Subject: Remote-controlled mulching mower for steep banks, framework tender

Dear design office,

We buy for a group of road, water and energy authorities. Our crews still cut steep banks, ditch sides and the ground under solar tables by hand, and too many of them slip. We need a tracked mulching mower that one person steers by radio from a safe place. The framework calls for about 300 machines a year.

It must drive, turn and stand still on banks of 30 degrees, in any direction. We expect at least 1,500 m² an hour in tall grass and brambles, over molehills and hidden stones. The cutting height must be adjustable from 40 to 90 mm from the handset. A working day is six hours with no mains nearby. Refuelling with petrol from a can is fine. Much of the work is beside water, so the machine should carry as little oil as possible.

It travels on our small trailers: at most 1,300 mm long, 1,300 mm wide and 360 kg ready to work, with four lashing points. It has to pass under frames 800 mm above the ground. Any electrics must be 24 V, like our lorries, so that the depots can charge and jump-start it.

Radio control must reach 100 m. If the link fails or someone presses stop, the machine must hold where it stands and the cutter must come to rest within 5 seconds. People and panels are close by, so stones must be kept in. The machine needs CE marking. It works in rain and dust.

Our own workshops will maintain it with ordinary tools, and wearing parts should be standard sizes where possible. This is a middle-priced purchase: among the offers that meet the above, price decides, but we count repairs over the machine's life too.

Kind regards,
Joint Purchasing, Grounds and Waterways

The designer's answer:

## What the bank asks of the tracks

At the limit of 360 kg, a 30 degree bank pulls back with 360 × 9.81 × sin 30° = 1,770 N. Rolling resistance, taken as 10% of the load on the ground, adds about 310 N. The tracks must give 2,080 N at rated torque.

For output, 1,500 m² an hour at a walking 3 km/h needs a 500 mm strip. Overlap and turning need more, so I take 650 mm. For frame loads I use 3 g on the full mass.

## Power without a hydraulic circuit

| Option | At the brief's limits | Verdict |
|---|---|---|
| Battery only | 4 kW mean for 6 h is 24 kWh, some 160 kg of cells at 150 Wh/kg | breaks 360 kg |
| Petrol, hydrostatic tracks | pump, tank and hoses full of oil beside water | loses |
| Petrol cutter, electric tracks | oil only in the engine and two sealed gearboxes | chosen |

A 9.6 kW vertical-shaft engine turns the cutter directly. A belt (140 to 80 mm pulleys) drives a 28 V, 55 A alternator, which charges two 12 V, 20 Ah batteries in series.

## Why the sprocket sits high

Across the machine, the 650 mm cut needs skirts at ±365 mm and walls at ±400 mm. The tracks run from 420 to 570 mm off the middle, and the axle bolts end at 585 mm.

A sprocket at axle height, 110 mm up, would put its gearbox there too. The case reaches 72 mm below its output, which leaves 38 mm over the stones on a part that cannot float. Raised to 411 mm, the gearmotor lies inside the wall above the deck, and the track becomes a triangle.

Four rigid 160 mm wheels a side carry the load on sealed 6204 bearings. The rear one slides in a fork, pushed by an M16 screw, with 90 mm of travel for fitting the track and 16 mm for stretch.

## Torque, axis by axis

| Axis | Needed | Given |
|---|---|---|
| Tracks | 2,080 N | 1,200 W at 3,000 rpm is 3.8 N m; × 40 × 0.75 = 115 N m; on a 107 mm pitch radius, 2,150 N from two |
| Track brakes | 1.6 N m each at the worm | 4 N m, spring-applied |
| Lift | 110 N m for about 93 kg of deck and engine | 247 N m from each of two actuators at the lowest cut, where the lever is shortest |
| Cutter | 25 N m at 2,800 rpm, 7.3 kW, besides some 2 kW for the alternator | 9.6 kW engine, with next to no reserve even if it gives that at 2,800 rpm: its maker's curve must show 9.3 kW there before release, or a larger engine goes in; 80 N m clutch |

The worm runs back under load, so it needs the brakes. At peak torque, about 3 kN of track pull overhangs the outboard 6205 bearing by 46 mm. With the shaft's other support at the gearbox's face, 48 mm inboard, that puts 5.9 kN on it, against a static rating of 7.8 kN. Two opposed keys drive the sprocket. If one takes two thirds of 9.2 kN on a 42 × 3 mm flank, it bears 49 MPa at rated torque.

## A cutter that gives way, on a deck that floats

A flail rotor lies across the machine and would need a belt or bevel drive from this engine. A 450 mm disc bolts to the clutch on the crankshaft. Two blades swing on it and fold back from a stone. Each weighs about 0.33 kg, so at 293 rad/s and a 249 mm radius it pulls with 7 kN. Its M12 bolt has a stress area of 84 mm², which gives 83 MPa of shear.

An engine fixed to the chassis would need a belt that follows 70 mm of lift. I put the engine on the deck and lift both on four cranks with 120 mm arms. The actuators push through slotted forks, so the deck can ride up over a bump on its skids, whose soles lie 10 mm under the cut.

Thirty-one chains at 24 mm spacing close the front and hang to about 25 mm above the ground. A half-round baffle and a rubber flap close the rear.

## The frame

Each track beam hangs outside a 4 mm side wall, with the wheel load 91 mm from it. At 3 g that is 5.3 kN × 91 mm = 480 N m. The beam's top sheet meets the wall over 761 mm and alone would bear 237 MPa there, just over its yield of 235. Gussets, ribs and a doubler therefore tie each beam to its wall. What the 4 mm wall bears above them is not worked out yet; that must be done before release, and the wall stiffened if it yields.

## Pieces and processes at 300 a year

| Pieces | Material | Process, and what it asks |
|---|---|---|
| Walls, beams, deck, cranks, lugs | S235, mostly 3 to 8 mm | laser and press brake: flat blanks, straight bends, no tools to pay off |
| Cage, cross tubes, deck ribs | S235 tube | sawn and mitred, welded in jigs |
| Wheels | grey iron | sand cast; both bearing seats bored in one set-up |
| Sprockets | ductile iron | sand cast with draft; hub bored and broached |
| Shafts, axles, pins | C45 | turned from bar |
| Blades | wear steel, 450 HB, 5 mm | laser cut, cranked, ground |
| Cutter disc | S355, 5 mm | laser |
| Electrics box | DC01, 1.5 mm | punched and folded |
| Hood | ASA, 5 mm sheet, about 3.6 mm once formed | vacuum formed: 3 degrees of draft, routed edges |

The engine, clutch-brake, gearmotors, actuators, rubber tracks, bearings and controllers are bought. Welded steel is powder coated after welding.

## Stopping and wiring

The stop button opens two channels, and either one stops the tracks and the cutter. One drops the main contactor. The other drops a guard relay, which a lost link, excessive tilt or a hung processor also releases. The clutch then parts the cutter from the engine, and its brake stops it: 0.18 kg m² × 293 rad/s ÷ 15 N m = 3.5 s. The receiver uses two aerials, one on the rear panel and one under the plastic hood, so that the steel cage does not hide both.

Batteries, fuses and controllers sit in the rear box under a hinged lid. A gutter outside the seals drains the lid's joints, and a filtered fan cools the box. Leads leave through sealing grommets. Those to the deck hang in a bow for its travel. Fuel hoses stay on the deck with the engine.

## Building and servicing it

1. Weld and coat the chassis, deck and cage.
2. Slide three wheels a side in from the front, lift them into their saddles and bolt them; slide the idlers in from the rear in their forks.
3. Build the deck with its engine and cutter on a bench, lift it in from below and fit the four pivots.
4. Fit the actuators, rear box, gearmotors and sprockets, then lay on the tracks.
5. Add the electrics, cage and hood.

Blades come off with one bolt each. Tracks are tensioned by spanner. Once the cutter disc is off, the belt guard comes away with the engine and alternator still bolted on.

## Check against the brief

| Target | Verdict |
|---|---|
| 1,300 × 1,300 mm | met: 1,200 mm with the rear idlers fully out, 1,170 mm over the axle bolts |
| Under 800 mm | height met: 708 mm at the tail pipe, deck floated to its stops. Work under solar tables missed: that leaves 92 mm, and the exhaust goes straight up at the panel. Before release the outlet must be turned away from panels, their cables and dry standing growth, no higher than now, and how hot all three then get must be tested. Which way it can blow is still to be worked out: growth stands ahead and beside, and level to the rear at a 40 mm cut it would strike the cage's middle hoop, some 150 mm behind the pipe |
| 360 kg | met by calculation: design mass 295 kg; the pieces add up to about 327 kg with a full tank, to be weighed |
| 30 degree banks | pull met by calculation for some ten minutes of climbing at a stretch: 1,880 N needed at 327 kg, 2,150 N given, with rolling resistance and gearbox efficiency still to be measured; brakes met; turning, grip and engine oil supply to be tested. With the centre of gravity as high as 400 mm it tips sideways at 55 degrees, and lengthwise at 48 if that centre lies midway between the end axles, which is to be checked |
| 1,500 m²/h | met on straight runs in light growth: 0.65 m × 3 km/h = 1,950, about 1,750 with 10% overlap; in tall grass and brambles to be tested |
| Cut 40 to 90 mm | met: 30 to 100 mm |
| Six hours, petrol | petrol met with refuelling; battery charge missed if it mows straight up and down at full torque: 125 A half the time is a mean of 62 A, against 55 A from the alternator. That work needs slower climbs, or a larger alternator and with it a larger engine |
| Little oil | met: no hydraulic circuit |
| 24 V, four lashing points | both met; safe charging and jump-starting missed: clamps go on the battery poles under the lid, and a slip there can short them on bare steel or live studs. Before release the rear panel must get a fused 24 V socket for charger and jump lead. Its fuse and wiring are still to be sized for the starter's 45 A and what a lorry drives into flat batteries together, and the depots must say which plug their leads carry |
| Holds on stop or lost link; cutter stops in 5 s | met by calculation: the track brakes close without current; cutter 3.5 s |
| Radio at 100 m, stones kept in, rain and dust | to be tested |
| CE marking | to be assessed |
| Workshop service | met for bearings, belt, screws and chain, which are standard; blades, their bushes and the sprockets are special. The tracks' 61 mm pitch is no usual catalogue size: a supplier must be found, or the sprocket redrawn for a listed track |
| Price and repairs | not costed |

The model still has the tail pipe blowing straight up, and still lacks the 24 V socket with its fuse and wiring.

Weak spots:

- At full rated torque the motors draw about 125 A and the alternator gives 55 A. The batteries cover the rest for roughly ten minutes, or 500 m of climbing. Whether that is enough is a question for the buyer, still open.
- The tracks run outside the cut, so one of them always flattens standing growth and passes must overlap. If trials show that the next pass leaves it uncut, the cutter needs crop lifters ahead of it.
- The wheels have no springs.
- The engine's rocking on the deck is estimated at 34 and 58 Hz, either side of its 47 Hz running speed. This needs a test.

design.py (build123d, millimetres) builds the pieces and their assembly, and ends with product, the parts list, where each made piece names the folder of its shop programs. Its other words: bodies: what moves as one, the first standing still; joins: how the copies of a body hold; joints: a tree, each at 0 in the pose drawn; stops: copies that meet at the end of a range; loops: pins that close a linkage; couples: gears, screws, belts and cables; cables: drawn only; order: each copy with the way it comes from, and how far; show: about six seconds of the product at work; yearly: how many are made in a year; spec: the ratings, loads, sizes and flows of such a product; drives: what moves each axis; tools: tool points with their payload. Part 1 of 5:

FILE: design.py
"""Radio-controlled tracked mulching mower. x runs rearward from the front axle, -y is its left side, z is up."""
import functools
import math

from build123d import *


SIDES = (-1, 1)  # left, right

# Running gear
TRACK_Y, TRACK_W, TRACK_T, TRACK_LINKS = 495, 150, 16, 42
CORD_DEPTH = 11  # from the running face to the steel cords, where track and sprocket both have a pitch of 61.1
LUG_H, HORN_H, TRACK_RIB = 14, 28, 0.8
HORN_NOTCH = (40, 70)  # long and wide, in the beam's top: the horns pass it with 9 to spare
WHEEL_R, WHEEL_W, WHEEL_GROOVE, WHEEL_CROWN = 80, 116, 66, 0.6  # the crown beds into the rubber
WHEEL_HUB_D, WHEEL_HUB_L = 62, 60
AXLE_X, AXLE_Z = (0, 288, 574, 890), LUG_H + TRACK_T + WHEEL_R
AXLE_D, AXLE_FIT, AXLE_BOLT, AXLE_THREAD = 20, 19.99, 12, 26
WHEEL_BEARING, WHEEL_BORE = (20, 47, 14), 46.98  # 6204-2RS in an N7 seat
WHEEL_CLIP = (49.5, 1.75, 1.85)  # DIN 472: groove, ring and groove width
BEARING_GAP, SPACER_D, SPACER_BORE, WHEEL_SHOULDER = 20, 28, 21, 41
AXLE_WASHER, SLOT_W, SLOT_WASHER_T = (37, 13, 3), 20.3, 5
IDLER_SPACER_D, IDLER_NECK_L = 36, 10  # wide enough to bridge the slot
WHEEL_SPACER_BORE = 20.1  # close on the axle, which it centres in its saddle
WHEEL_PLAY, SADDLE_W, SADDLE_Z = 0.5, 48, (-6, 24)  # a side, until the bolts draw the beam's plates onto the spacers
SPRING_WASHER = {10: (18.1, 10.2, 2.2), 12: (21.1, 12.2, 2.5)}  # DIN 127 B
SPROCKET_X, SPROCKET_Z, SPROCKET_R, SPROCKET_TIP, SPROCKET_TEETH = 578, 411, 96, 110, 11
SPROCKET_W, SPROCKET_HUB_D, SPROCKET_HUB_L, SPROCKET_WASHER = 22, 50, 58, (32, 10.5, 6)
TOOTH_AT, WINDOW_AT = 93.5, 12  # degrees from the rear, over the top
DRIVE_BEARING = (25, 52, 15)  # 6205-2RS
DRIVE_CLIP = (55, 2, 2.15)  # DIN 472
DRIVE_D, DRIVE_COLLAR, DRIVE_BEARING_Y, DRIVE_THREAD = 25, 31, 441, 24
DRIVE_FIT, DRIVE_SEAT, DRIVE_FLOAT = 24.98, 25.01, 0.6  # slip fit, the bearing's k6 seat, and end play each way in the reducer
SHAFT_CLIP = (23.9, 1.2, 1.3)  # DIN 471
KEY_W, KEY_H, KEY_DEPTH, KEY_TOP = 8, 7, 4, 15.8  # DIN 6885 for a 25 shaft
HOUSING_FLANGE_D, HOUSING_FLANGE_T, HOUSING_D, HOUSING_END_Y, HOUSING_BORE = 112, 8, 66, 462, 45
REGISTER_D, REGISTER_DEPTH, PILOT_HOLE = 62, 5, 63.5  # the gearbox's H7 register, and the hole in wall and doubler
HOUSING_PILOT, HOUSING_PILOT_L = REGISTER_D - 0.02, 14  # it centres the gearbox on the outboard bearing
REDUCER_PCD, REDUCER_W, REDUCER_CENTRES, REDUCER_HALF, REDUCER_FLANGE, REDUCER_RATIO = 95, 112, 63, 72, 95, 40  # worm gearbox size 63
MOTOR_SQUARE, MOTOR_L, MOTOR_HOLES = 104, 138, 84
BRAKE_D, BRAKE_L, BRAKE_PCD, BRAKE_BORE, BRAKE_HUB_L = 76, 39, 66, 14, 22  # on the worm's second end
STAY_BOLT_X, STAY_T, STAY_WASHER = 460, 5, (30, 10.5, 2.5)

# Chassis
WALL_Y, WALL_T, WALL_FOOT, WALL_END = 400, 4, 204, 826
WALL_NOSE, WALL_BROW, WALL_KNEE_X, WALL_SILL = (-75, 256), (133, 411), 172, (112, 405)
REAR_T, REAR_Z = 3, (236, 576)
BEAM_T, BEAM_TOP, BEAM_X, BEAM_LIP_Z, BEAM_LIP, BEAM_LIP_ANGLE = 4, 216, (65, 840), 68, 17, 35
BEAM_INSIDE = TRACK_W - 2 * BEAM_T
GUSSET_X, GUSSET_H, GUSSET_L, PLATE_T = (202, 393), 85, 100, 6
DOUBLER_HALF, DOUBLER_TOP, RIB_X, RIB_L = 102, 474, 61, 50
LOOP_X, LOOP_Y, LOOP_D, LOOP_R, LOOP_LEG = (176, 685), 554, 12, 25, 4
TENSION_Z, TENSION_LUG_X, TENSION_T, TENSION_W, TENSION_HEAD_X, TENSION_L = 240, 625, 12, 40, 594, 230
FORK_X, FORK_T, FORK_Z, FORK_PLAY = 802, 5, (145, 203), 3  # its back's foot and top, and its room a side in the welded beam
SHOE_L, SHOE_W, SHOE_H, SHOE_GAP = 85, 116, 24, 0.3  # it slides under the beam's top
BEAM_WEB_X, BEAM_WEB_Z = 676, (80, 140)
FORK_POST_FOOT, FORK_POST_W, LUG_FOOT_W, TENSION_HOLE, LUG_SLOT = 150, 124, 66, 17, 22
TENSION_TRAVEL, TENSION_SPARE, TENSION_PITCH = 90, 16, 2  # forward and rearward; M16
CROSS = (40, 40, 2.5)  # cross tubes
FRONT_CROSS, REAR_CROSS = (-13, 242), (WALL_END - CROSS[0] / 2, 236)
NOSE_AT, NOSE_HALF, NOSE_CAP_T = (-147, 242), 190, 3
CHEEK_T, CHEEK_ROOT, CHEEK_KNEE, CHEEK_TIP, CHEEK_BROW, CHIN = 2, (100, 386), (-14, 403), (-148, 268), (-143, 283), (-117, 236)  # in side view
CHEEK_WINDOW, BACKING_LAP = [(60, 386, 4), (-12, 394, 3), (-126, 287, 2)], 3
GUARD_T, GUARD_HALF, GUARD_X, GUARD_Z = 3, 377, -128, (148, 182)
CHAINS, CHAIN_STEP, CHAIN_X, CHAIN_ROD_D = 31, 24, -102, 6
CHAIN_D, CHAIN_P, CHAIN_W, CHAIN_LINKS = 4, 32, 16, 4  # DIN 5685 C
CURTAIN_BOLT_Y, CURTAIN_BOLT_Z = [177 * k for k in range(-2, 3)], 165

# Cage: s runs rearward along the underside of the base rails, h up from there
CAGE_AT, CAGE_SLOPE, CAGE_GAP = (383, 0, 494), 12, 4
BASE_RAIL, HOOP, TOP_RAIL = (40, 40, 2), (30, 40, 2), (30, 30, 2)
RAIL_S, RAIL_Y, TOP_RAIL_Y = (-215, 446), WALL_Y + WALL_T - BASE_RAIL[0] / 2, 185
HOOP_S, HOOP_H, HOOP_CROWN, HOOP_SHOULDER, HOOP_DROP = (-63, 172, 426), (140, 121, 101), 202, 349, 18
PAD_S, PAD_L, PAD_BOLT_Y = (-10, 345), 50, 348
STRAP_Y, STRAP_T, STRAP_BOLT_Z, STRAP_PITCH = 272, 3, 551, 32
CRUSH_SLEEVE, CRUSH_HOLE = (14, 9, BASE_RAIL[0] - BASE_RAIL[2]), 14.2

# Hood, in the frame of its forming tool: x up the hood from the nose, z along the draw
HOOD_AT, HOOD_TILT, HOOD_T = (-184, 0, 250), 35, 3.6
HOOD_NOSE_SLOPE, HOOD_TOP_SLOPE, HOOD_KNEE, HOOD_KNEE_R = 60, 26, (231, 116), 450
# x, half width of the flat crown, then y and drop of the brow crease and of the crease under the lamp
HOOD_ROWS = [(-80, 45, 62, 2, 80, 9), (32, 62, 92, 3, 120, 13), (147, 85, 160, 7, 208, 25), (261, 140, 250, 10, 326, 38),
             (355, 192, 352, 18, 466, 62), (420, 210, 448, 25, 582, 80), (620, 214, 740, 34, 930, 110)]
HOOD_LIP, HOOD_LIP_FALL = [(-80, 106), (7, 126), (72, 186), (136, 253), (194, 328), (246, 409), (620, 990)], 33  # the crease along the front edge
HOOD_NOSE_LIP = (11, 36)  # where the nose turns down, and by what angle
HOOD_PLAN, HOOD_DRAFT = [(200, 419), (360, 419), (374, 410), (580, 410)], 3  # the step in the skirt runs along the draw
HOOD_BLENDS = [4, 5, 8, 4, 4, 4, 4, 6, 10]  # from the vee's floor out to the skirt
VEE_ROWS = [(-80, 0, -80), (150, 4, -8), (186, 12, 7), (240, 44, 22), (310, 82, 24), (415, 124, 24), (535, 164, 24), (640, 190, 24)]  # x, half width, depth
HOOD_EDGE = [(1, 99), (238, 404), (250, 435), (570, 435), (570, 396), (511, 396), (538, 152)]
VEE_EDGE = [(415, 112), (310, 70), (240, 32), (197, 0)]
HOOD_SKIRT = [(238, 28), (254, 25.5), (358, -45), (546, -33), (511, 52)]
LAMP = [(258, 260), (357, 370), (315, 381), (253, 304)]
TRIM_R = 3  # the router's radius
TOP_SCREW_X, NOSE_SCREW_X, NOSE_SCREW_Y, SIDE_SCREW = (412, 490), (74, 102), 47, (-188, 28)
HOOD_POST_D, HOOD_POST_L, HOOD_WASHER_T, NOSE_PLATE_T = 14, 18, 3, 3
HOOD_HOLE, HOOD_WASHER = 9, (15, 5.3, 1.2)  # under large washers each M5 screw has 2 to spare all round, for two weldments' scatter and the hood's growth in the sun
LAMP_DIP, LAMP_PITCH, LAMP_LOW, REFLECTOR = 5, 22, 4, (7, 17, 10)  # the beams point ahead and 5 degrees down; the row lies below the lamp's middle; a reflector's floor, mouth and depth
AERIAL_TAB, AERIAL_AHEAD = (80, 48, 3), 60  # under the left hood rail, ahead of its front screw

PIVOT_X, PIVOT_Z, PIVOT_D, BOSS_D, BOSS_Y, PIVOT_SCREW_Y = (63, 450), 292, 20, 42, (374, 406), 383
PIVOT_SHIM = (28, PIVOT_D, 2)  # DIN 988, none to 4 thick to suit the welded chassis
PLUG_SLOT, PLUG_SLOT_Z = (24, 6), 33  # the rear pivots' pads are also welded through the wall
PIVOT_HEAD_D, PIVOT_HEAD_T, PIVOT_L, PIVOT_GROOVE, WALL_PAD_D = 36, 2, 113, 17, 96
PIVOT_CLIP = (19, 1.2, 1.3)  # DIN 471
LIFT_TUBE_D, LIFT_TUBE_WALL, LIFT_TUBE_HALF = 32, 4, 368.5
BUSH_D, BUSH_PRESS, BUSH_L, BUSH_FLANGE_D, BUSH_FLANGE_T = 26, 0.04, 20, 32, 3  # r7 in H7
CRANK_Y, CRANK_T, CRANK_ARM, CRANK_DIP, TIE_R, EYE_R = 335, 8, 120, 5, 58, 14
PUSH_R, PUSH_LEAN = 120, 13
PIN_D, PIN_HOLE, PIN_GRIP, DECK_PIN_GRIP, HANGER_L, LINK_T = 9.95, 10.2, 21, 25.5, 60, 6
LUG_GAP, PIN_WASHER = 12.5, (20, 10.5, 2)  # between two lugs or links lie the crank and two washers, on one side or both to suit the scatter of two weldments
FLOAT = 58  # the slot in each rod's fork: the actuators only push, and the deck can rise 60 off them, or as far as its stops
ROD_FORK, ROD_THROAT, ROD_STUD = (20, 34), (9, 20), (12, 13)  # square, and length behind the pin; width, and depth behind the pin; M12 and its length
HEEL_X, DECK_STOP_X, DECK_STOP, DECK_RISE = 220, (120, 720), (55, 60), 40  # the cranks' heels end the deck's way down, and plates on the walls its way up
POST_D, POST_WALL, POST_BACK, POST_LUG_R, ANCHOR_EYE_R, ANCHOR_GAP = 42, 4, 38, 29, 12, 21
PIN_GROOVE, PIN_GROOVE_W, PIN_TAIL = 8, 1.05, 3  # DIN 6799 8
CLEVIS_L, CLEVIS_THROAT, CLEVIS_THREAD = 60, 40, 14
ACTUATOR_IN, ACTUATOR_STROKE = 175, 70
CUT_HEIGHT, CUT_RANGE = 65, (30, 100)

# Deck and cutter
CUTTER_X, CUT_WIDTH = 360, 650  # a chain of the curtain, swung right back, falls short of the blades
DECK_T, DECK_Z, DECK_X, DECK_HALF, DECK_SKIRT = 3, CUT_HEIGHT + 105, (-20, 775), 365, 110
DECK_RIB, DOUBLER_L, DOUBLER_W = (40, 40, 2), 256, 266  # a frame of ribs keeps the engine's rocking modes, 34 and 58 Hz, away from its 47 Hz
SKIRT_RAMP, SKID_T, SKID_Y = (30, 55), 5, (335, 375)  # degrees and height, at both ends; the skids' soles run 10 under the cut
RIM_D, RIM_WALL, RIM_ARC, RIM_UNDER = 20, 2, 140, 4  # a tube round the baffle's foot, so far under the cut
BAFFLE_R, BAFFLE_ARC, BAFFLE_NOTCH = DECK_HALF - 2 * DECK_T - 0.2, 180, (10, 4)  # the notches, in degrees and depth, clear the deck's bends
ENGINE_BOLT_X, DECK_BOLT_Y, ALTERNATOR_BOLT_X, ALTERNATOR_EAR = 75, 103, 42, 76
ALTERNATOR_PLATE_T, LOCK_WASHER_T = 10, 2.5
ENGINE_SHAFT_D, ENGINE_SHAFT_FIT, ENGINE_KEY, ENGINE_KEY_TOP = 25.4, 25.38, 6.35, 15.6  # one-inch crankshaft
CYLINDER_ANGLE, EXHAUST_AT, EXHAUST_D, EXHAUST_Z, SILENCER_Y = 124, (354, 268), 32, (540, 666), 252
BELT_W, BELT_H, BELT_PITCH_H, BELT_CENTRES = 13, 8, 3.3, 290.4  # section A, 900 long
PULLEY_D, PULLEY_W, ALTERNATOR_PULLEY_D, BELT_Z = 140, 22, 80, DECK_Z - 16
GROOVE_ANGLE = {PULLEY_D: 38, ALTERNATOR_PULLEY_D: 34}  # ISO 4183, by pitch diameter: the belt's flanks close up as it bends
BELT_GUARD_T, BELT_GUARD_HALF, BELT_GUARD_DEPTH, BELT_GUARD_X, BELT_GUARD_BOLT_X = 2, 80, 36, -122, (-110, 186)
DISC_D, DISC_T, BLADE_PIVOT_R = 450, 5, 195
BLADE_T, BLADE_W, BLADE_ROOT, BLADE_EDGE, BLADE_BEVEL, BLADE_LAND = 5, 60, 28, 72, 25, 0.5
BLADE_L = CUT_WIDTH // 2 - BLADE_PIVOT_R - 1  # its corners sweep the cut
BLADE_CRANK, BLADE_KNEES, BLADE_BEND_R = 8, (30, 52), 15  # the edge runs 4 under the pivot and all else that turns
BLADE_BUSH_D, BLADE_BUSH_L, BLADE_BUSH_FLANGE_D, BLADE_BUSH_FLANGE_T, BLADE_BUSH_BORE, BLADE_HOLE = 24, 5.5, 36, 4, 12.5, 24.4
BLADE_BOLT_HEAD = 26.9  # ISO 10642 M12
CLUTCH_D, CLUTCH_SLEEVE_L, HUB_FLANGE_D, HUB_PILOT_D, HUB_PILOT_L, HUB_PCD, HUB_THREAD = 126, 51, 100, 56, 4, 80, 14
CLUTCH_STOP_X, CLUTCH_STOP_D, CLUTCH_STOP_L = -88, 12, 36
CLUTCH_LEAD_X, CLUTCH_LEAD_HOLE, WELD_NUT_HOLE = 186, 16, 10.5  # DIN 929 M8
CRANKSHAFT_WASHER, CRANKSHAFT_BOLT_L = (40, 11.5, 6), 31.75
FLAP_T, FLAP_BOLT_Y, FLAP_BOLT_Z = 4, [160 * k for k in range(-2, 3)], DECK_Z - 32

# Electrics box
BOX_T, BOX_X, BOX_HALF, BOX_Z, BOX_SLOPE = 1.5, (WALL_END + REAR_T, 945), 395, (251, 541), 9
LOUVRE_X, LOUVRE_Z, LOUVRE = 888, (353, 384, 415), (86, 14, 4.5)  # their ends have the punch's shape
HINGE_RUN, HINGE_Y, HINGE_D, HINGE_L, HINGE_PIN, HINGE_LEAF = 33, 345, 8, 60, 4, (24, 5)  # HINGE_RUN: down the slope from the box's front
LID_FOOT, LATCH_Y, LATCH_Z, SEAM_HALF = 444, 350, 475, BOX_HALF - BOX_T - 0.2
GUTTER_RUN, GUTTER_DROP, GUTTER_WINDOW = [HINGE_RUN + run for run in (-18, -5, 3, 22)], 3.6, 367
SEAL_W, SEAL_T, LAP_SEAL_T = 9, 5, 3  # the foam is squeezed by 28% and 30%
PANEL_Z, PANEL_LAP_HALF = (249, 432, 440, 458), 380  # its foot, its joggle, and its top under the lid
PANEL_SCREW_Y, PANEL_SCREW_Z = 385, (275, 410)
BATTERY, BATTERY_Y, BATTERY_STRAP_Z, BATTERY_STRAP = (77, 181, 167), 90.5, 340, (40, 3)
BATTERY_PAD, PAD_GAP = (60, 20, 6), 4.4  # the foam is squeezed by 27%
CONTROLLER_Y, CONTROLLER_Z, CONTROLLER_HOLES = 286, 395, (104, 176)
BOARD, BOARD_Z, BOARD_HOLES, STANDOFF_L = (170, 80, 1.6), 483, (160, 70), 10
PLUGS = {"left lift": (-68, -31), "right lift": (-57, -31), "left lamp": (-41, -31), "right lamp": (-30, -31), "engine": (-15, -31), "contactor": (13, -31), "stop": (31, -31), "clutch": (46, -31),
         "supply": (67, -31), "receiver": (-70, 24), "tilt": (-70, 14), "left drive": (-54, 32), "right drive": (56, 32), "meter": (74, 20), "fan": (74, 10)}  # on the board
CLIP_D, CLIP_EAR, LEAD_CLIP_D, LEAD_CLIP_EAR = 18, 16, 8, 11  # P-clips, DIN 3016: the bundle, and from there to the screw
CLIP_BAND, CLIP_W, CLIP_T = 2.3, 14, 1.8
LEAD_CLIPS, DECK_CLIP_Y = [(720, 326), (520, 326), (400, 445)], -153  # along each wall; on the deck's rear rib
CLIP_Z = REAR_CROSS[1] + CROSS[1] / 2 + HOOD_POST_L
GROMMET_Y, GROMMET_Z, GROMMET_HOLES, GROMMET_SQUEEZE = 204, (CLIP_Z + CLIP_D / 2 + CLIP_BAND, 500), (35, 42), 0.75
GROMMET_LEADS = [{"plus": (4.5, -2.5, 7.5), "minus": (-4.5, -2.5, 7.5), "control": (0, 5.5, 6)},  # outward, upward, diameter
                 {"motor": (0, -9.5, 13), "hall": (-12, -1, 5), "brake": (-9, 7.5, 5), "lift": (10.5, 3, 8), "lamp": (1, 11, 8)}]
COAX_AT, COAX_HOLE, COAX_D = (-100, 480), 10, 3  # the front aerial's lead
GROMMETS = [(d, [(s * GROMMET_Y, z) for s in SIDES]) for d, z in zip(GROMMET_HOLES, GROMMET_Z)] + [(COAX_HOLE, [COAX_AT])]
TIE_AT, TIE_W, TIE_T, TIE_LOOP = (70, 100), 4.8, 1.2, 9  # cable ties, along the front and the rear top rail
CONTACTOR_AT, CONTROL_FUSE_AT, STARTER_FUSE_AT, RECEIVER_AT, TILT_AT, UNIT_EAR = (130, 502), (149.5, 462), (-149.5, 462), (-125, 508), (-286, 276), 28
FUSE_AT, FUSE_EAR, FUSE_STUD, FUSE_DEPTH = (207, 425), 42, 24, 18  # the main fuse on the right, the drives' fuses opposite
CLINCH = {4: (7.9, 2, 5.4), 5: (8.7, 2, 6.4), 6: (11, 4, 8.7)}  # thread: body, its height, shank
FAN_AT, FAN_S, FAN_T, FAN_HOLES, FILTER_T = (888, 290), 80, 25, 71.5, 7
STOP_AT, SWITCH_AT, METER_AT, AERIAL_AT, AERIAL_HOLE = (250, 395), (320, 352), (250, 310), (-225, 400), 12.2

# What follows from these
LOW = (Align.CENTER, Align.CENTER, Align.MIN)
HIGH = (Align.CENTER, Align.CENTER, Align.MAX)
CUT = Mode.SUBTRACT
WALL_OUT, BEAM_OUT = WALL_Y + WALL_T, TRACK_Y + TRACK_W / 2
REDUCER_Y, WORM_Z = WALL_Y - REDUCER_W / 2, SPROCKET_Z + REDUCER_CENTRES
HOUSING_Y, SPROCKET_IN_Y = WALL_OUT + PLATE_T, TRACK_Y - SPROCKET_HUB_L / 2
ALTERNATOR_X, ALTERNATOR_Z, ENGINE_Z, BOX_IN = CUTTER_X + BELT_CENTRES, DECK_Z + ALTERNATOR_PLATE_T, DECK_Z + PLATE_T, BOX_X[0] + BOX_T
CRANK_HUB_HALF, LUG_Y = LIFT_TUBE_HALF - CRANK_Y, (CRANK_Y - LUG_GAP / 2 - LINK_T, CRANK_Y + LUG_GAP / 2)
DISC_Z, CLUTCH_Z = CUT_HEIGHT + BLADE_CRANK + BLADE_BUSH_L, BELT_Z - PULLEY_W / 2


def sin(degrees):
    return math.sin(math.radians(degrees))


def cos(degrees):
    return math.cos(math.radians(degrees))


def tan(degrees):
    return math.tan(math.radians(degrees))


def polar(r, degrees, about=(0, 0)):
    return about[0] + r * cos(degrees), about[1] + r * sin(degrees)


def heading(a, b):
    return math.degrees(math.atan2(b[1] - a[1], b[0] - a[0]))


def grid(dx, dy, about=(0, 0)):
    return [(about[0] + i * dx / 2, about[1] + j * dy / 2) for i in SIDES for j in SIDES]


def frame(origin, z, x=None):
    return Location(Plane(origin, x_dir=x, z_dir=z))


def outward(side, x, y, z):
    """A place y from the middle, with its z pointing out of that side."""
    return frame((x, side * y, z), (0, side, 0), (1, 0, 0))


def upright(side, y, t, x=0, z=0):
    """For a plate drawn in side view: it lies from y to y + t off the middle."""
    return frame((x, y + t if side > 0 else -y, z), (0, -1, 0), (1, 0, 0))


def athwart(x, y=0, z=0):
    """For a plate drawn as seen from behind: its z points to the rear."""
    return frame((x, y, z), (1, 0, 0), (0, 1, 0))


FLIP = Rot(180, 0, 0)
CAGE = Location(CAGE_AT, (0, -CAGE_SLOPE, 0))
HOOD = Location(HOOD_AT, (0, -HOOD_TILT, 0))
ROOF = Location((BOX_X[0], 0, BOX_Z[1]), (0, BOX_SLOPE, 0))
ARM = polar(CRANK_ARM, -CRANK_DIP)
FRONT_PIN, REAR_PIN = [(x + ARM[0], PIVOT_Z + ARM[1]) for x in PIVOT_X]
LIFT_RANGE = [math.degrees(math.asin((ARM[1] + h - CUT_HEIGHT) / CRANK_ARM)) + CRANK_DIP for h in CUT_RANGE]
PUSH, TIE = [polar(r, 90 - PUSH_LEAN) for r in (PUSH_R, TIE_R)]
TIE_PINS = [(x + TIE[0], PIVOT_Z + TIE[1]) for x in PIVOT_X]
PUSH_PIN, PUSH_LOW, PUSH_HIGH = [polar(PUSH_R, 90 - PUSH_LEAN + a, (PIVOT_X[0], PIVOT_Z)) for a in (0, *LIFT_RANGE)]
ANCHOR = (PUSH_LOW[0] + math.sqrt(ACTUATOR_IN ** 2 - (PUSH_PIN[1] - PUSH_LOW[1]) ** 2), PUSH_PIN[1])  # the actuators are closed at the lowest cut
ROD_RANGE = [math.dist(ANCHOR, p) - math.dist(ANCHOR, PUSH_PIN) for p in (PUSH_LOW, PUSH_HIGH)]


# ---------------------------------------------------------------- features that many pieces use

def outline(*corners):
    """A face through corners (x, y) or (x, y, radius)."""
    face = Face(Wire.make_polygon([c[:2] for c in corners]))
    for x, y, r in (c for c in corners if len(c) > 2):
        face = face.fillet_2d(r, [face.vertices().sort_by_distance((x, y, 0))[0]])
    return face if face.normal_at().Z > 0 else -face


def pad(width, height, r):
    return outline(*[(x * width / 2, y * height / 2, r) for x, y in ((-1, -1), (1, -1), (1, 1), (-1, 1))])


def inset(points, depths):
    """An anticlockwise polygon with each side moved in by its depth."""
    out = []
    for k, p in enumerate(points):
        a, b = [polar(1, heading(u, v) + 90) for u, v in ((points[k - 1], p), (p, points[(k + 1) % len(points)]))]
        det = a[0] * b[1] - a[1] * b[0]
        out.append((p[0] + (depths[k - 1] * b[1] - depths[k] * a[1]) / det, p[1] + (depths[k] * a[0] - depths[k - 1] * b[0]) / det))
    return out


def block(x0, x1, y0, y1, z0, z1, mode=Mode.ADD):
    with Locations(((x0 + x1) / 2, (y0 + y1) / 2, (z0 + z1) / 2)):
        Box(abs(x1 - x0), abs(y1 - y0), abs(z1 - z0), mode=mode)


def rod(a, b, d, mode=Mode.ADD):
    with Locations(frame(a, Vector(b) - Vector(a))):
        Cylinder(d / 2, (Vector(b) - Vector(a)).length, align=LOW, mode=mode)


def holes(d, points, z0=-1, z1=30):
    with Locations(*[(x, y, z0) for x, y in points]):
        Cylinder(d / 2, z1 - z0, align=LOW, mode=CUT)


def lathe(*profile, mode=Mode.ADD):
    """Revolves corners (r, z) about z."""
    revolve(Plane.XZ * outline(*profile), Axis.Z, mode=mode)


def prism(plane, face, start, end, mode=Mode.ADD):
    extrude(plane.offset(start) * face, end - start, dir=plane.z_dir, mode=mode)


def fold(plane, points, t, start, end, r=None):
    """Sheet t thick whose middle follows points, with inside bend radii of r or else t, from start to end along the plane's normal."""
    with BuildSketch() as section:
        with BuildLine():
            FilletPolyline(*points, radius=(r or t) + t / 2)
        trace(line_width=t)
    prism(plane, section.sketch, start, end)


def tapped(d, pitch, a, b, male=False):
    return {"male": male, "d": d, "pitch": pitch, "from": list(a), "to": list(b)}


def tapped_bore(d, pitch, mouth, depth, way):
    """Corners of a blind tapped hole in a lathe profile, from the mouth to the drill's point."""
    core, floor = (d - pitch) / 2, mouth + way * (depth + 3 * pitch)
    return [(d / 2, mouth), (d / 2, mouth + way * depth), (core, mouth + way * depth), (core, floor), (0, floor + way * core * tan(20))]


def sawn(section, length, start=0, end=0):
    """Box tube along x from 0 to length; the cuts are mitred about z."""
    w, h, wall = section
    with BuildPart() as tube:
        with BuildSketch(Plane.YZ.offset(-2 * w)):
            RectangleRounded(w, h, 1.5 * wall)
            RectangleRounded(w - 2 * wall, h - 2 * wall, 0.5 * wall, mode=CUT)
        extrude(amount=length + 4 * w)
        y = w / 2 + 1
        prism(Plane.XY, outline((-y * tan(start), -y), (length - y * tan(end), -y), (length + y * tan(end), y), (y * tan(start), y)), -h, h, Mode.INTERSECT)
    return tube.part


def sleeve(d, bore, length):
    with BuildPart() as ring:
        Cylinder(d / 2, length, align=LOW)
        Cylinder(bore / 2, length, align=LOW, mode=CUT)
    return ring.part


# ---------------------------------------------------------------- chassis

def rail_line(x):
    """Height of the wall's top edge under the cage."""
    return CAGE_AT[2] + (x - CAGE_AT[0]) * tan(CAGE_SLOPE) - CAGE_GAP / cos(CAGE_SLOPE)


REDUCER_HOLES = [polar(REDUCER_PCD / 2, a) for a in range(0, 360, 90)]


def make_side_wall():
    with BuildPart() as wall:
        with BuildSketch():
            add(outline((-53, WALL_FOOT), (WALL_END, WALL_FOOT), (WALL_END, REAR_Z[1]), (785, rail_line(785)),
                        (WALL_KNEE_X, rail_line(WALL_KNEE_X)), WALL_BROW, WALL_SILL, (CHEEK_KNEE[0] + 3, WALL_SILL[1]), CHEEK_KNEE, CHEEK_ROOT, WALL_NOSE))
        extrude(amount=WALL_T)
        holes(BOSS_D + 0.4, [(x, PIVOT_Z) for x in PIVOT_X])
        with BuildSketch():
            with Locations(*[(PIVOT_X[1], PIVOT_Z + s * PLUG_SLOT_Z) for s in SIDES]):
                SlotOverall(*PLUG_SLOT)
        extrude(amount=WALL_T, mode=CUT)
        holes(PILOT_HOLE, [(SPROCKET_X, SPROCKET_Z)])
        holes(9, [(SPROCKET_X + x, SPROCKET_Z + z) for x, z in REDUCER_HOLES])
        holes(11, [(STAY_BOLT_X, SPROCKET_Z)])
    return wall.part


BOX_BOLTS = [(s * y, z) for s in SIDES for y, z in ((354, 282), (255, 512))]
BATTERY_SCREWS = [(s * 204, BATTERY_STRAP_Z) for s in SIDES] + [(s * 150, BOX_Z[0] + BOX_T + BATTERY[2] + PAD_GAP + 16) for s in SIDES]
UNIT_SCREWS = [p for s in SIDES for p in grid(*CONTROLLER_HOLES, (s * CONTROLLER_Y, CONTROLLER_Z))] + [
    (y + s * UNIT_EAR, z) for y, z in (CONTACTOR_AT, CONTROL_FUSE_AT, STARTER_FUSE_AT, RECEIVER_AT, TILT_AT) for s in SIDES] + [
    (s * FUSE_AT[0], FUSE_AT[1] + k * FUSE_EAR) for s in SIDES for k in SIDES]
STRAP_BOLT_Y = [s * STRAP_Y + k * STRAP_PITCH / 2 for s in SIDES for k in SIDES]


def make_rear_wall():
    with BuildPart() as wall:
        block(-WALL_OUT, WALL_OUT, *REAR_Z, 0, REAR_T)
        holes(9, BOX_BOLTS + [(y, STRAP_BOLT_Z) for y in STRAP_BOLT_Y])
        for d, places in GROMMETS:
            holes(d, places)
        holes(CLINCH[6][2], BATTERY_SCREWS)
        holes(CLINCH[4][2], UNIT_SCREWS)
    return wall.part


def beam_side(top, foot):
    """Side view of a track beam, with its axle holes and the rear axle's slot."""
    with BuildSketch() as side:  # the lip ends square to its bend
        add(outline((BEAM_X[0], top), (BEAM_X[0], BEAM_TOP - 9), (-52, 160, 44), (-27, 92, 60), (34, BEAM_LIP_Z + 3), (34, foot), (906, foot),
                    (906, BEAM_LIP_Z + 3), (929, 88, 30), (929, 152, 50), (BEAM_X[1], BEAM_TOP - 11), (BEAM_X[1], top)))
        with Locations(*[(x, AXLE_Z) for x in AXLE_X[:3]]):
            Circle(AXLE_BOLT / 2 + 0.25, mode=CUT)
        with Locations((AXLE_X[3] + (TENSION_SPARE - TENSION_TRAVEL) / 2, AXLE_Z)):
            SlotCenterToCenter(TENSION_TRAVEL + TENSION_SPARE, SLOT_W, mode=CUT)
    return side.sketch


@functools.cache
def make_left_beam():
    y, z = BEAM_OUT - BEAM_T / 2, BEAM_TOP - BEAM_T / 2
    with BuildPart() as beam:
        fold(Plane.YZ, [(-WALL_OUT, z), (-y, z), (-y, BEAM_LIP_Z), polar(BEAM_LIP, BEAM_LIP_ANGLE - 90, (-y, BEAM_LIP_Z))], BEAM_T, -60, 940)
        prism(Plane.XZ, beam_side(BEAM_TOP + 1, 40), 0, BEAM_OUT + 1, Mode.INTERSECT)
        block(FORK_X - TENSION_T - TENSION_TRAVEL - 2, BEAM_X[1] + 1, -TRACK_Y - TENSION_W / 2 - FORK_PLAY, -TRACK_Y + TENSION_W / 2 + FORK_PLAY, z - 5, z + 5, CUT)  # the fork's post slides here
        prism(Plane.XY, Pos(BEAM_X[0], -TRACK_Y) * pad(2 * HORN_NOTCH[0], HORN_NOTCH[1], 8), z - 5, z + 5, CUT)
    return beam.part


def make_right_beam():
    with BuildPart() as beam:
        add(mirror(make_left_beam(), Plane.XZ, mode=Mode.PRIVATE))
    return beam.part


def make_beam_plate():
    with BuildPart() as plate:
        extrude(beam_side(BEAM_TOP - BEAM_T, BEAM_LIP_Z - 10), BEAM_T)
    return plate.part


def make_beam_web():
    """Holds the beam's two plates at their width, just ahead of the fork."""
    with BuildPart() as web:
        block(-BEAM_INSIDE / 2, BEAM_INSIDE / 2, *BEAM_WEB_Z, 0, BEAM_T)
    return web.part


def make_axle_saddle():
    """A wheel is lifted until its spacers lie in these, which puts its axle in line with the bolts' holes."""
    w, (foot, top), r = SADDLE_W / 2, SADDLE_Z, SPACER_D / 2 + 0.15
    with BuildPart() as saddle:
        with BuildSketch():
            add(outline((-w, foot, 2), (-r - 3, foot), (-r, 0), (r, 0), (r + 3, foot), (w, foot, 2), (w, top, 10), (-w, top, 10)))
            Circle(r, mode=CUT)
        extrude(amount=BEAM_T)
    return saddle.part


def make_gusset():
    with BuildPart() as gusset:
        extrude(outline((6, 0), (GUSSET_L, 0), (GUSSET_L, 6), (GUSSET_L - 26, 9), (8, GUSSET_H), (0, GUSSET_H), (0, 6)), PLATE_T)
    return gusset.part


def make_doubler():
    foot, top = BEAM_TOP - SPROCKET_Z, DOUBLER_TOP - SPROCKET_Z
    with BuildPart() as plate:
        extrude(outline((-DOUBLER_HALF, foot), (DOUBLER_HALF, foot), (DOUBLER_HALF, top, 20), (-DOUBLER_HALF, top, 20)), PLATE_T)
        holes(PILOT_HOLE, [(0, 0)])
        holes(9, REDUCER_HOLES)
    return plate.part


def make_tower_rib():
    top = DOUBLER_TOP - BEAM_TOP - 14
    with BuildPart() as rib:
        extrude(outline((6, 0), (RIB_L, 0), (RIB_L, top - 30), (12, top), (0, top), (0, 6)), PLATE_T)
    return rib.part


def make_tie_down_loop():
    with BuildPart() as loop:
        with BuildLine(Plane.XZ):
            Line((-LOOP_R, 0), (-LOOP_R, LOOP_LEG))
            ThreePointArc((-LOOP_R, LOOP_LEG), (0, LOOP_LEG + LOOP_R), (LOOP_R, LOOP_LEG))
            Line((LOOP_R, LOOP_LEG), (LOOP_R, 0))
        with BuildSketch():
            with Locations((-LOOP_R, 0)):
                Circle(LOOP_D / 2)
        sweep()
    return loop.part


def tension_plate(slot, *flank):
    """slot: the height of the screw's hole; flank: the corners of its lower part as (half width, height), from the foot up."""
    side = [(y, z - TENSION_Z, *r) for y, z, *r in flank] + [(TENSION_W / 2, 24, 6)]
    with BuildPart() as plate:
        with BuildSketch():
            add(outline(*side, *[(-y, *rest) for y, *rest in side[::-1]]))
            if slot:
                SlotOverall(slot, TENSION_HOLE, rotation=90, mode=CUT)
            else:
                Circle(TENSION_HOLE / 2, mode=CUT)
        extrude(amount=TENSION_T)
    return plate.part


def make_tension_lug():
    """The screw has 3 up and down in its slot, so it takes thrust alone."""
    return tension_plate(LUG_SLOT, (LUG_FOOT_W / 2, BEAM_TOP), (LUG_FOOT_W / 2, BEAM_TOP + 4), (TENSION_W / 2, TENSION_Z))


def make_fork_post():
    """Under the beam's top it spans the fork's back."""
    shoulder = BEAM_TOP - BEAM_T - FORK_PLAY
    return tension_plate(None, (FORK_POST_W / 2, FORK_POST_FOOT, 6), (FORK_POST_W / 2, shoulder, 3), (TENSION_W / 2, shoulder, 2))


def make_fork_shoe():
    """The screw pushes 130 above the axle and would tip the fork; the shoe's tip, 185 ahead of the axle, bears on the beam's top with 0.7 of the thrust."""
    y, z = (SHOE_W - FORK_T) / 2, -FORK_T / 2
    with BuildPart() as shoe:
        fold(Plane.YZ, [(-y, -SHOE_H), (-y, z), (y, z), (y, -SHOE_H)], FORK_T, -SHOE_L, 0)
    return shoe.part


def make_tension_fork():
    """Round the rear idler, with its back 9 from the rim; the origin is on its axle."""
    x, y, (foot, top) = FORK_X - AXLE_X[3], BEAM_INSIDE / 2 - FORK_PLAY - FORK_T / 2, [z - AXLE_Z for z in FORK_Z]
    with BuildPart() as fork:
        fold(Plane.XY, [(30, -y), (x + FORK_T / 2, -y), (x + FORK_T / 2, y), (30, y)], FORK_T, -26, top)
        prism(Plane.XZ, outline((x - 1, foot), (x + 12, foot), (-22, -26, 20), (26, -26, 20), (26, 22, 20), (x + 32, top), (x - 1, top)), -80, 80, Mode.INTERSECT)
        rod((0, -80, 0), (0, 80, 0), IDLER_SPACER_D + 0.4, CUT)
    return fork.part


NOSE = Location((NOSE_AT[0], 0, NOSE_AT[1]), (0, 45, 0))
NOSE_REACH = CROSS[0] / 2 / cos(45)


def make_nose_cap():
    with BuildPart() as cap:
        extrude(outline((-NOSE_REACH, 0, 3), (0, -NOSE_REACH, 3), (42, -8, 3), (2, NOSE_REACH + 3, 3)), NOSE_CAP_T)
    return cap.part


def facets(panels, t):
    """Folded sheet whose outside lies on a chain of flat panels (corners anticlockwise from outside); each shares a side with the next."""
    panels = [[Vector(p) for p in panel] for panel in panels]
    planes = [Plane(p[0], x_dir=p[1] - p[0], z_dir=(p[1] - p[0]).cross(p[2] - p[0])) for p in panels]
    depths, creases = [[0] * len(p) for p in panels], []
    for k, (p, q) in enumerate(zip(panels, panels[1:])):
        i, j = [next(n for n in range(len(a)) if a[n] in b and a[(n + 1) % len(a)] in b) for a, b in ((p, q), (q, p))]
        angle = planes[k].z_dir.get_angle(planes[k + 1].z_dir)
        depths[k][i] = depths[k + 1][j] = 2 * t * tan(angle / 2)
        creases.append((k, i, j, angle))
    flats = [inset([tuple(plane.to_local_coords(v))[:2] for v in p], d) for p, plane, d in zip(panels, planes, depths)]
    for plane, flat in zip(planes, flats):
        prism(plane, outline(*flat), -t, 0)
    for k, i, j, angle in creases:
        a, b, d, c = [planes[m].from_local_coords(flats[m][n % len(flats[m])]) for m, n in ((k, i), (k, i + 1), (k + 1, j), (k + 1, j + 1))]
        way, down = (b - a).normalized(), planes[k].z_dir * -t
        a, b = a + way * (max(0, (c - a).dot(way)) + 3), b + way * (min(0, (d - b).dot(way)) - 3)  # a relief at each end
        revolve(Face(Wire.make_polygon([a, b, b + down, a + down])), Axis(a + down * 2, way), angle)


def cheek_corners(side):
    """Root and knee lie on the wall's inside; the tip lies at the nose cap."""
    return [Vector(x, side * y, z) for (x, z), y in ((CHEEK_ROOT, WALL_Y), (CHEEK_KNEE, WALL_Y), (CHEEK_TIP, NOSE_HALF + NOSE_CAP_T + 0.5))]


def cheek_plane(side):
    root, knee, tip = cheek_corners(side)
    return Plane(root, x_dir=knee - root, z_dir=(knee - root).cross(tip - root))


def on_cheek(*corners):
    """Corners in side view, laid out in the cheek's plane."""
    plane = cheek_plane(1)
    return [(*tuple(plane.to_local_coords(plane.intersect(Axis((x, 0, z), (0, 1, 0)))))[:2], *r) for x, z, *r in corners]


def make_cheek():
    with BuildPart() as cheek:
        extrude(outline(*on_cheek(CHEEK_ROOT, CHEEK_KNEE, CHEEK_BROW, (*CHEEK_TIP, 0.8))), CHEEK_T)
        extrude(outline(*on_cheek(*CHEEK_WINDOW)), CHEEK_T, mode=CUT)
    return cheek.part


def make_cheek_backing():
    """Closes the window from behind."""
    with BuildPart() as backing:
        with BuildSketch():
            add(outline(*on_cheek(*CHEEK_WINDOW)))
            offset(amount=BACKING_LAP)
        extrude(amount=CHEEK_T)
    return backing.part


@functools.cache
def make_left_chin():
    root, _, tip = cheek_corners(-1)
    nose = (WALL_NOSE[0], -WALL_Y, WALL_NOSE[1])
    with BuildPart() as chin:
        facets([(root, tip, nose), (nose, tip, (CHIN[0], tip.Y, CHIN[1]))], CHEEK_T)
    return chin.part


def make_right_chin():
    with BuildPart() as chin:
        add(mirror(make_left_chin(), Plane.XZ, mode=Mode.PRIVATE))
    return chin.part


def make_front_guard():
    x, top = GUARD_X + GUARD_T / 2, FRONT_CROSS[1] + CROSS[1] / 2 + GUARD_T / 2
    with BuildPart() as guard:
        fold(Plane.XZ, [(x, GUARD_Z[0] + 4), (x, GUARD_Z[1]), (FRONT_CROSS[0] - CROSS[0] / 2 - 2, top), (FRONT_CROSS[0] + 10, top)], GUARD_T, -GUARD_HALF, GUARD_HALF)
        for y in CURTAIN_BOLT_Y:
            rod((x - 5, y, CURTAIN_BOLT_Z), (x + 5, y, CURTAIN_BOLT_Z), 6.6, CUT)
    return guard.part


def make_guard_side():
    x, z = FRONT_CROSS[0] - CROSS[0] / 2, FRONT_CROSS[1] - CROSS[1] / 2
    with BuildPart() as side:
        extrude(outline((GUARD_X, GUARD_Z[0] + 4), (-72, 112, 10), (x, 112, 10), (x, z + CROSS[1] + GUARD_T), (x - 2, z + CROSS[1] + GUARD_T), (GUARD_X, GUARD_Z[1] + 1)), GUARD_T)
        holes(6.6, [(CHAIN_X, CHAIN_ROD_Z)])
    return side.part


CHAIN_Y = [CHAIN_STEP * (k - (CHAINS - 1) / 2) for k in range(CHAINS)]
CHAIN_ROD_Z, CURTAIN_HALF = GUARD_Z[0] + GUARD_T + CHAIN_ROD_D / 2, GUARD_HALF - 2


def make_curtain_bar():
    x, z = GUARD_X + 1.5 * GUARD_T, GUARD_Z[0] + GUARD_T / 2
    with BuildPart() as bar:
        fold(Plane.XZ, [(x, GUARD_Z[1] - 6), (x, z), (CHAIN_X + 17, z)], GUARD_T, -CURTAIN_HALF, CURTAIN_HALF)
        with BuildSketch(Plane.XY.offset(z)):
            with Locations(*[(CHAIN_X, y) for y in CHAIN_Y]):
                SlotOverall(CHAIN_W + 1.5, CHAIN_D + 1)  # each chain's top link stands in a slot, on the rod
        extrude(amount=GUARD_T, both=True, mode=CUT)
        for y in CURTAIN_BOLT_Y:
            rod((x - 5, y, CURTAIN_BOLT_Z), (x + 5, y, CURTAIN_BOLT_Z), 6.6, CUT)
    return bar.part


CHAIN_ROD_L, CHAIN_ROD_THREAD = 2 * (GUARD_HALF + GUARD_T + 10), 16


def make_chain_rod():
    with BuildPart() as bar:
        Cylinder(CHAIN_ROD_D / 2, CHAIN_ROD_L, align=LOW)  # M6 at both ends
    return bar.part


def make_reducer_stay():
    """Ties the reducer's front face to the wall; the origin is the corner between the two."""
    t = STAY_T
    with BuildPart() as stay:
        fold(Plane.XY, [(-64, t / 2), (-t / 2, t / 2), (-t / 2, 104)], t, -18, 18)
        x = STAY_BOLT_X - SPROCKET_X + REDUCER_HALF
        rod((x, -1, 0), (x, 9, 0), 11, CUT)
        for y in STAY_HOLES:
            rod((-9, y, 0), (1, y, 0), 9, CUT)
    return stay.part


STAY_HOLES = (REDUCER_W / 2 - 30, REDUCER_W / 2 + 30)

# ---------------------------------------------------------------- cage

def hoop_line(k):
    """Half the middle line of hoop k, as (y, h)."""
    top = HOOP_H[k] - HOOP[0] / 2
    points = [(-HOOP_CROWN, top), (HOOP_CROWN, top), (HOOP_SHOULDER, top - HOOP_DROP)]
    if k == 0:  # the tall front hoop has the middle hoop's slope, and stands on a stub
        y = WALL_OUT - HOOP[0] / 2 - 1
        return points + [(y, points[2][1] + (y - HOOP_SHOULDER) * tan(heading(*hoop_line(1)[2:]))), (y, BASE_RAIL[1])]
    return points + [(RAIL_Y - 2 * k + 1, BASE_RAIL[1])]


def hoop_bar(k, n):
    """Section, length and mitres of the n-th bar of hoop k."""
    line = hoop_line(k)
    ways = [heading(a, b) for a, b in zip(line, line[1:])]
    start = (ways[n] - ways[n - 1]) / 2 if n else ways[1] / 2
    end = (ways[n] - ways[n + 1]) / 2 if n + 1 < len(ways) else 90 + ways[n]
    return HOOP, math.dist(line[n], line[n + 1]), start, end


def hoop_place(k, n, side=1):
    line = hoop_line(k)
    return CAGE * frame((HOOP_S[k], 0, 0), (side, 0, 0), (0, side, 0)) * Pos(*line[n]) * Rot(0, 0, heading(line[n], line[n + 1]))


def top_rail_line(k):
    return (HOOP_S[k] + HOOP[1] / 2, HOOP_H[k] - HOOP[0] / 2), (HOOP_S[k + 1] - HOOP[1] / 2, HOOP_H[k + 1] - HOOP[0] / 2)


def top_rail(k):
    a, b = top_rail_line(k)
    return TOP_RAIL, math.dist(a, b), heading(a, b), heading(a, b)


HOOD_RAIL_L, HOOD_RAIL_TURN = 205, HOOD_TOP_SLOPE - CAGE_SLOPE
CHEEK_STAY = (20, 20, 1.5)
TUBES = {  # section, length, mitres
    "cross_tube": (CROSS, 2 * WALL_Y), "nose_tube": (CROSS, 2 * NOSE_HALF), "cheek_stay": (CHEEK_STAY, 150), "deck_rib": (DECK_RIB, 2 * DECK_HALF - 14), "engine_rib": (DECK_RIB, DOUBLER_L),
    "base_rail": (BASE_RAIL, RAIL_S[1] - RAIL_S[0] - BASE_RAIL[0] / 2), "cage_tie": (BASE_RAIL, 2 * RAIL_Y, -45, 45),
    "hoop_top": hoop_bar(0, 0), "hoop_shoulder": hoop_bar(0, 1), "rear_shoulder": hoop_bar(2, 1), "front_leg": hoop_bar(0, 2), "front_stub": hoop_bar(0, 3),
    "middle_leg": hoop_bar(1, 2), "rear_leg": hoop_bar(2, 2), "front_top_rail": top_rail(0), "rear_top_rail": top_rail(1),
    "hood_rail": (TOP_RAIL, HOOD_RAIL_L, 0, HOOD_RAIL_TURN)}
RIVET_NUT_HOLE = 7


def make_cross_tube():
    return sawn(*TUBES["cross_tube"])


def make_nose_tube():
    return sawn(*TUBES["nose_tube"])


def make_cheek_stay():
    return sawn(*TUBES["cheek_stay"])


def make_deck_rib():
    return sawn(*TUBES["deck_rib"])


def make_engine_rib():
    return sawn(*TUBES["engine_rib"])


def make_hoop_top():
    return sawn(*TUBES["hoop_top"])


def make_hoop_shoulder():
    return sawn(*TUBES["hoop_shoulder"])


def make_rear_shoulder():
    return sawn(*TUBES["rear_shoulder"])


def make_front_leg():
    return sawn(*TUBES["front_leg"])


def make_front_stub():
    return sawn(*TUBES["front_stub"])


def make_middle_leg():
    return sawn(*TUBES["middle_leg"])


def make_rear_leg():
    return sawn(*TUBES["rear_leg"])


def make_front_top_rail():
    return sawn(*TUBES["front_top_rail"])


def make_rear_top_rail():
    return sawn(*TUBES["rear_top_rail"])


def make_hood_rail():
    return sawn(*TUBES["hood_rail"])


def side_screw_hole(side):
    """Where the hood's side screw enters a base rail, in the rail's own coordinates."""
    return SIDE_SCREW[0] - RAIL_S[0], side * BASE_RAIL[0] / 2, SIDE_SCREW[1] - BASE_RAIL[1] / 2


def base_rail(side):
    x, y, z = side_screw_hole(side)
    with BuildPart() as rail:
        add(sawn(*TUBES["base_rail"], 0, 45 * side))
        rod((x, y, z), (x, y - side * 5, z), RIVET_NUT_HOLE, CUT)
    return rail.part


def make_left_base_rail():
    return base_rail(-1)


def make_right_base_rail():
    return base_rail(1)


def make_cage_tie():
    with BuildPart() as tie:
        add(sawn(*TUBES["cage_tie"]))
        for y in STRAP_BOLT_Y:
            rod((RAIL_Y + y, 0, 0), (RAIL_Y + y, 30, 0), 9, CUT)
            rod((RAIL_Y + y, -30, 0), (RAIL_Y + y, 0, 0), CRUSH_HOLE, CUT)
    return tie.part


def make_crush_sleeve():
    return sleeve(*CRUSH_SLEEVE)


def make_cage_pad():
    with BuildPart() as pad:
        y = WALL_OUT - PAD_BOLT_Y
        extrude(outline((-PAD_L / 2, -16, 6), (PAD_L / 2, -16, 6), (PAD_L / 2, y), (-PAD_L / 2, y)), CAGE_GAP)
        holes(9, [(0, 0)])
    return pad.part


def make_cage_tab():
    with BuildPart() as tab:
        y = RAIL_Y - BASE_RAIL[0] / 2 - PAD_BOLT_Y
        extrude(outline((-20, -14, 6), (20, -14, 6), (20, y), (-20, y)), CAGE_GAP)
        holes(9, [(0, 0)])
    return tab.part


def make_cage_strap():
    """Ties the cage to the rear wall; the origin is between its bolts in that wall."""
    shift = Pos(-WALL_END, 0, -STRAP_BOLT_Z) * CAGE
    top, bolt = [(shift * Pos(RAIL_S[1] + STRAP_T / 2, 0, h)).position for h in (BASE_RAIL[1] - 4, BASE_RAIL[1] / 2)]
    knee = top.Z - (-STRAP_T / 2 - top.X) / tan(CAGE_SLOPE)
    with BuildPart() as strap:
        fold(Plane.XZ, [(-STRAP_T / 2, -14), (-STRAP_T / 2, knee), (top.X, top.Z)], STRAP_T, -STRAP_PITCH, STRAP_PITCH)
        way = Vector(cos(CAGE_SLOPE), 0, sin(CAGE_SLOPE)) * 4
        for k in SIDES:
            y = k * STRAP_PITCH / 2
            rod((-5, y, 0), (1, y, 0), 9, CUT)
            rod(bolt + (0, y, 0) - way, bolt + (0, y, 0) + way, 9, CUT)
    return strap.part


# ---------------------------------------------------------------- hood

def through(rows, x):
    """The values at x on smooth curves through the rows."""
    slopes = [[(q - p) / (b[0] - a[0]) for p, q in zip(a, b)] for a, b in zip(rows[:1] + rows[:-1], rows[1:] + rows[-1:])]
    k = max(0, min(len(rows) - 2, sum(r[0] <= x for r in rows) - 1))
    h = rows[k + 1][0] - rows[k][0]
    t = (x - rows[k][0]) / h
    return [(1 + 2 * t) * (1 - t) ** 2 * a + t * (1 - t) ** 2 * h * p + t * t * (3 - 2 * t) * b + t * t * (t - 1) * h * q
            for a, b, p, q in zip(rows[k], rows[k + 1], slopes[k], slopes[k + 1])][1:]


def crown(x):
    """Height of the hood's middle: a straight nose, an arc, a straight top."""
    a, b = HOOD_NOSE_SLOPE - HOOD_TILT, HOOD_TOP_SLOPE - HOOD_TILT
    run = HOOD_KNEE_R * tan((a - b) / 2)
    start, end = polar(-run, a, HOOD_KNEE), polar(run, b, HOOD_KNEE)
    if not start[0] < x < end[0]:
        return HOOD_KNEE[1] + (x - HOOD_KNEE[0]) * tan(a if x <= start[0] else b)
    middle = polar(HOOD_KNEE_R, a - 90, start)
    return middle[1] + math.sqrt(HOOD_KNEE_R ** 2 - (x - middle[0]) ** 2)


def eased(table, x, run):
    """The value at x on straight lines through the table, with their corners eased over run."""
    def straight(u):
        k = max(0, min(len(table) - 2, sum(p[0] <= u for p in table) - 1))
        (a, p), (b, q) = table[k:k + 2]
        return p + (q - p) * (u - a) / (b - a)
    return sum(straight(x + run * k / 12) * (13 - abs(k)) for k in range(-12, 13)) / 169


def at_least(value, limit, ease):
    return limit + ease * math.log1p(math.exp((value - limit) / ease))


def hood_corners(x):
    """Half the section across x as (y, drop under the crown). Toward the rear the creases run out beside the skirt."""
    flat, y1, d1, y2, d2 = through(HOOD_ROWS, x)
    half, depth = [at_least(value, limit, 2) for value, limit in zip(through(VEE_ROWS, x), (15, 0))]
    lip, skirt = eased(HOOD_LIP, x, 30), eased(HOOD_PLAN, x, 9)
    top = [(flat, 0), (y1, d1), (y1 + 8, d1 + 5), (y2, d2), (y2 + 8, d2 + 6), (lip, d2 + 6 + (lip - y2 - 8) * tan(10))]
    top.append(polar(500, HOOD_LIP_FALL, top[-1]))
    flank = skirt - (crown(x) - eased(top, skirt, 30)) * tan(HOOD_DRAFT)
    ys = [-at_least(-y, 40 - 6 * k - flank, 7) for k, (y, _) in enumerate(top[1:6])]
    creases = [(y, eased(top, y, 26 * math.tanh((free - y) / 16))) for y, (free, _) in zip(ys, top[1:])]
    return [(half - 8 - depth / 2, depth), (half, 0), top[0], *creases, (flank, eased(top, flank, 26)), (skirt + 400 * tan(HOOD_DRAFT), crown(x) + 400)]


def hood_points(x):
    """The whole section: each corner between the two ends of its blend."""
    height = crown(x) - at_least(HOOD_NOSE_LIP[0] - x, 0, 3) * tan(HOOD_NOSE_LIP[1])
    half = [Vector(x, y, height - drop) for y, drop in hood_corners(x)]
    corners = [Vector(x, -p.Y, p.Z) for p in half[::-1]] + half
    points = []
    for before, p, after, run in zip(corners, corners[1:], corners[2:], HOOD_BLENDS[::-1] + HOOD_BLENDS):
        back, on = [(q - p).normalized() * run * math.tanh((q - p).length / run * (0.7 if run == HOOD_BLENDS[-1] else 0.4)) for q in (before, after)]
        points += [p + back, p, p + on]
    return [corners[0], *points, corners[-1]]


def hood_section(x, wall):
    """The skin across x, or the face that lies a wall under it."""
    here, ahead, behind, points = hood_points(x), hood_points(x + 1), hood_points(x - 1), []
    for k, p in enumerate(here):
        run = (ahead[k] - behind[k]).normalized()
        a, b = [run.cross(here[j + 1] - here[j]).normalized() for j in (max(k - 1, 0), min(k, len(here) - 2))]
        q = p - (a + b) * (wall / (1 + a.dot(b)))
        points.append(q + run * ((x - q.X) / run.X))
    return [Edge.make_line(*points[k:k + 2]) for k in range(0, len(points), 3)] + [Edge.make_bezier(*points[k:k + 3]) for k in range(1, len(points) - 1, 3)], points[0], points[-1]
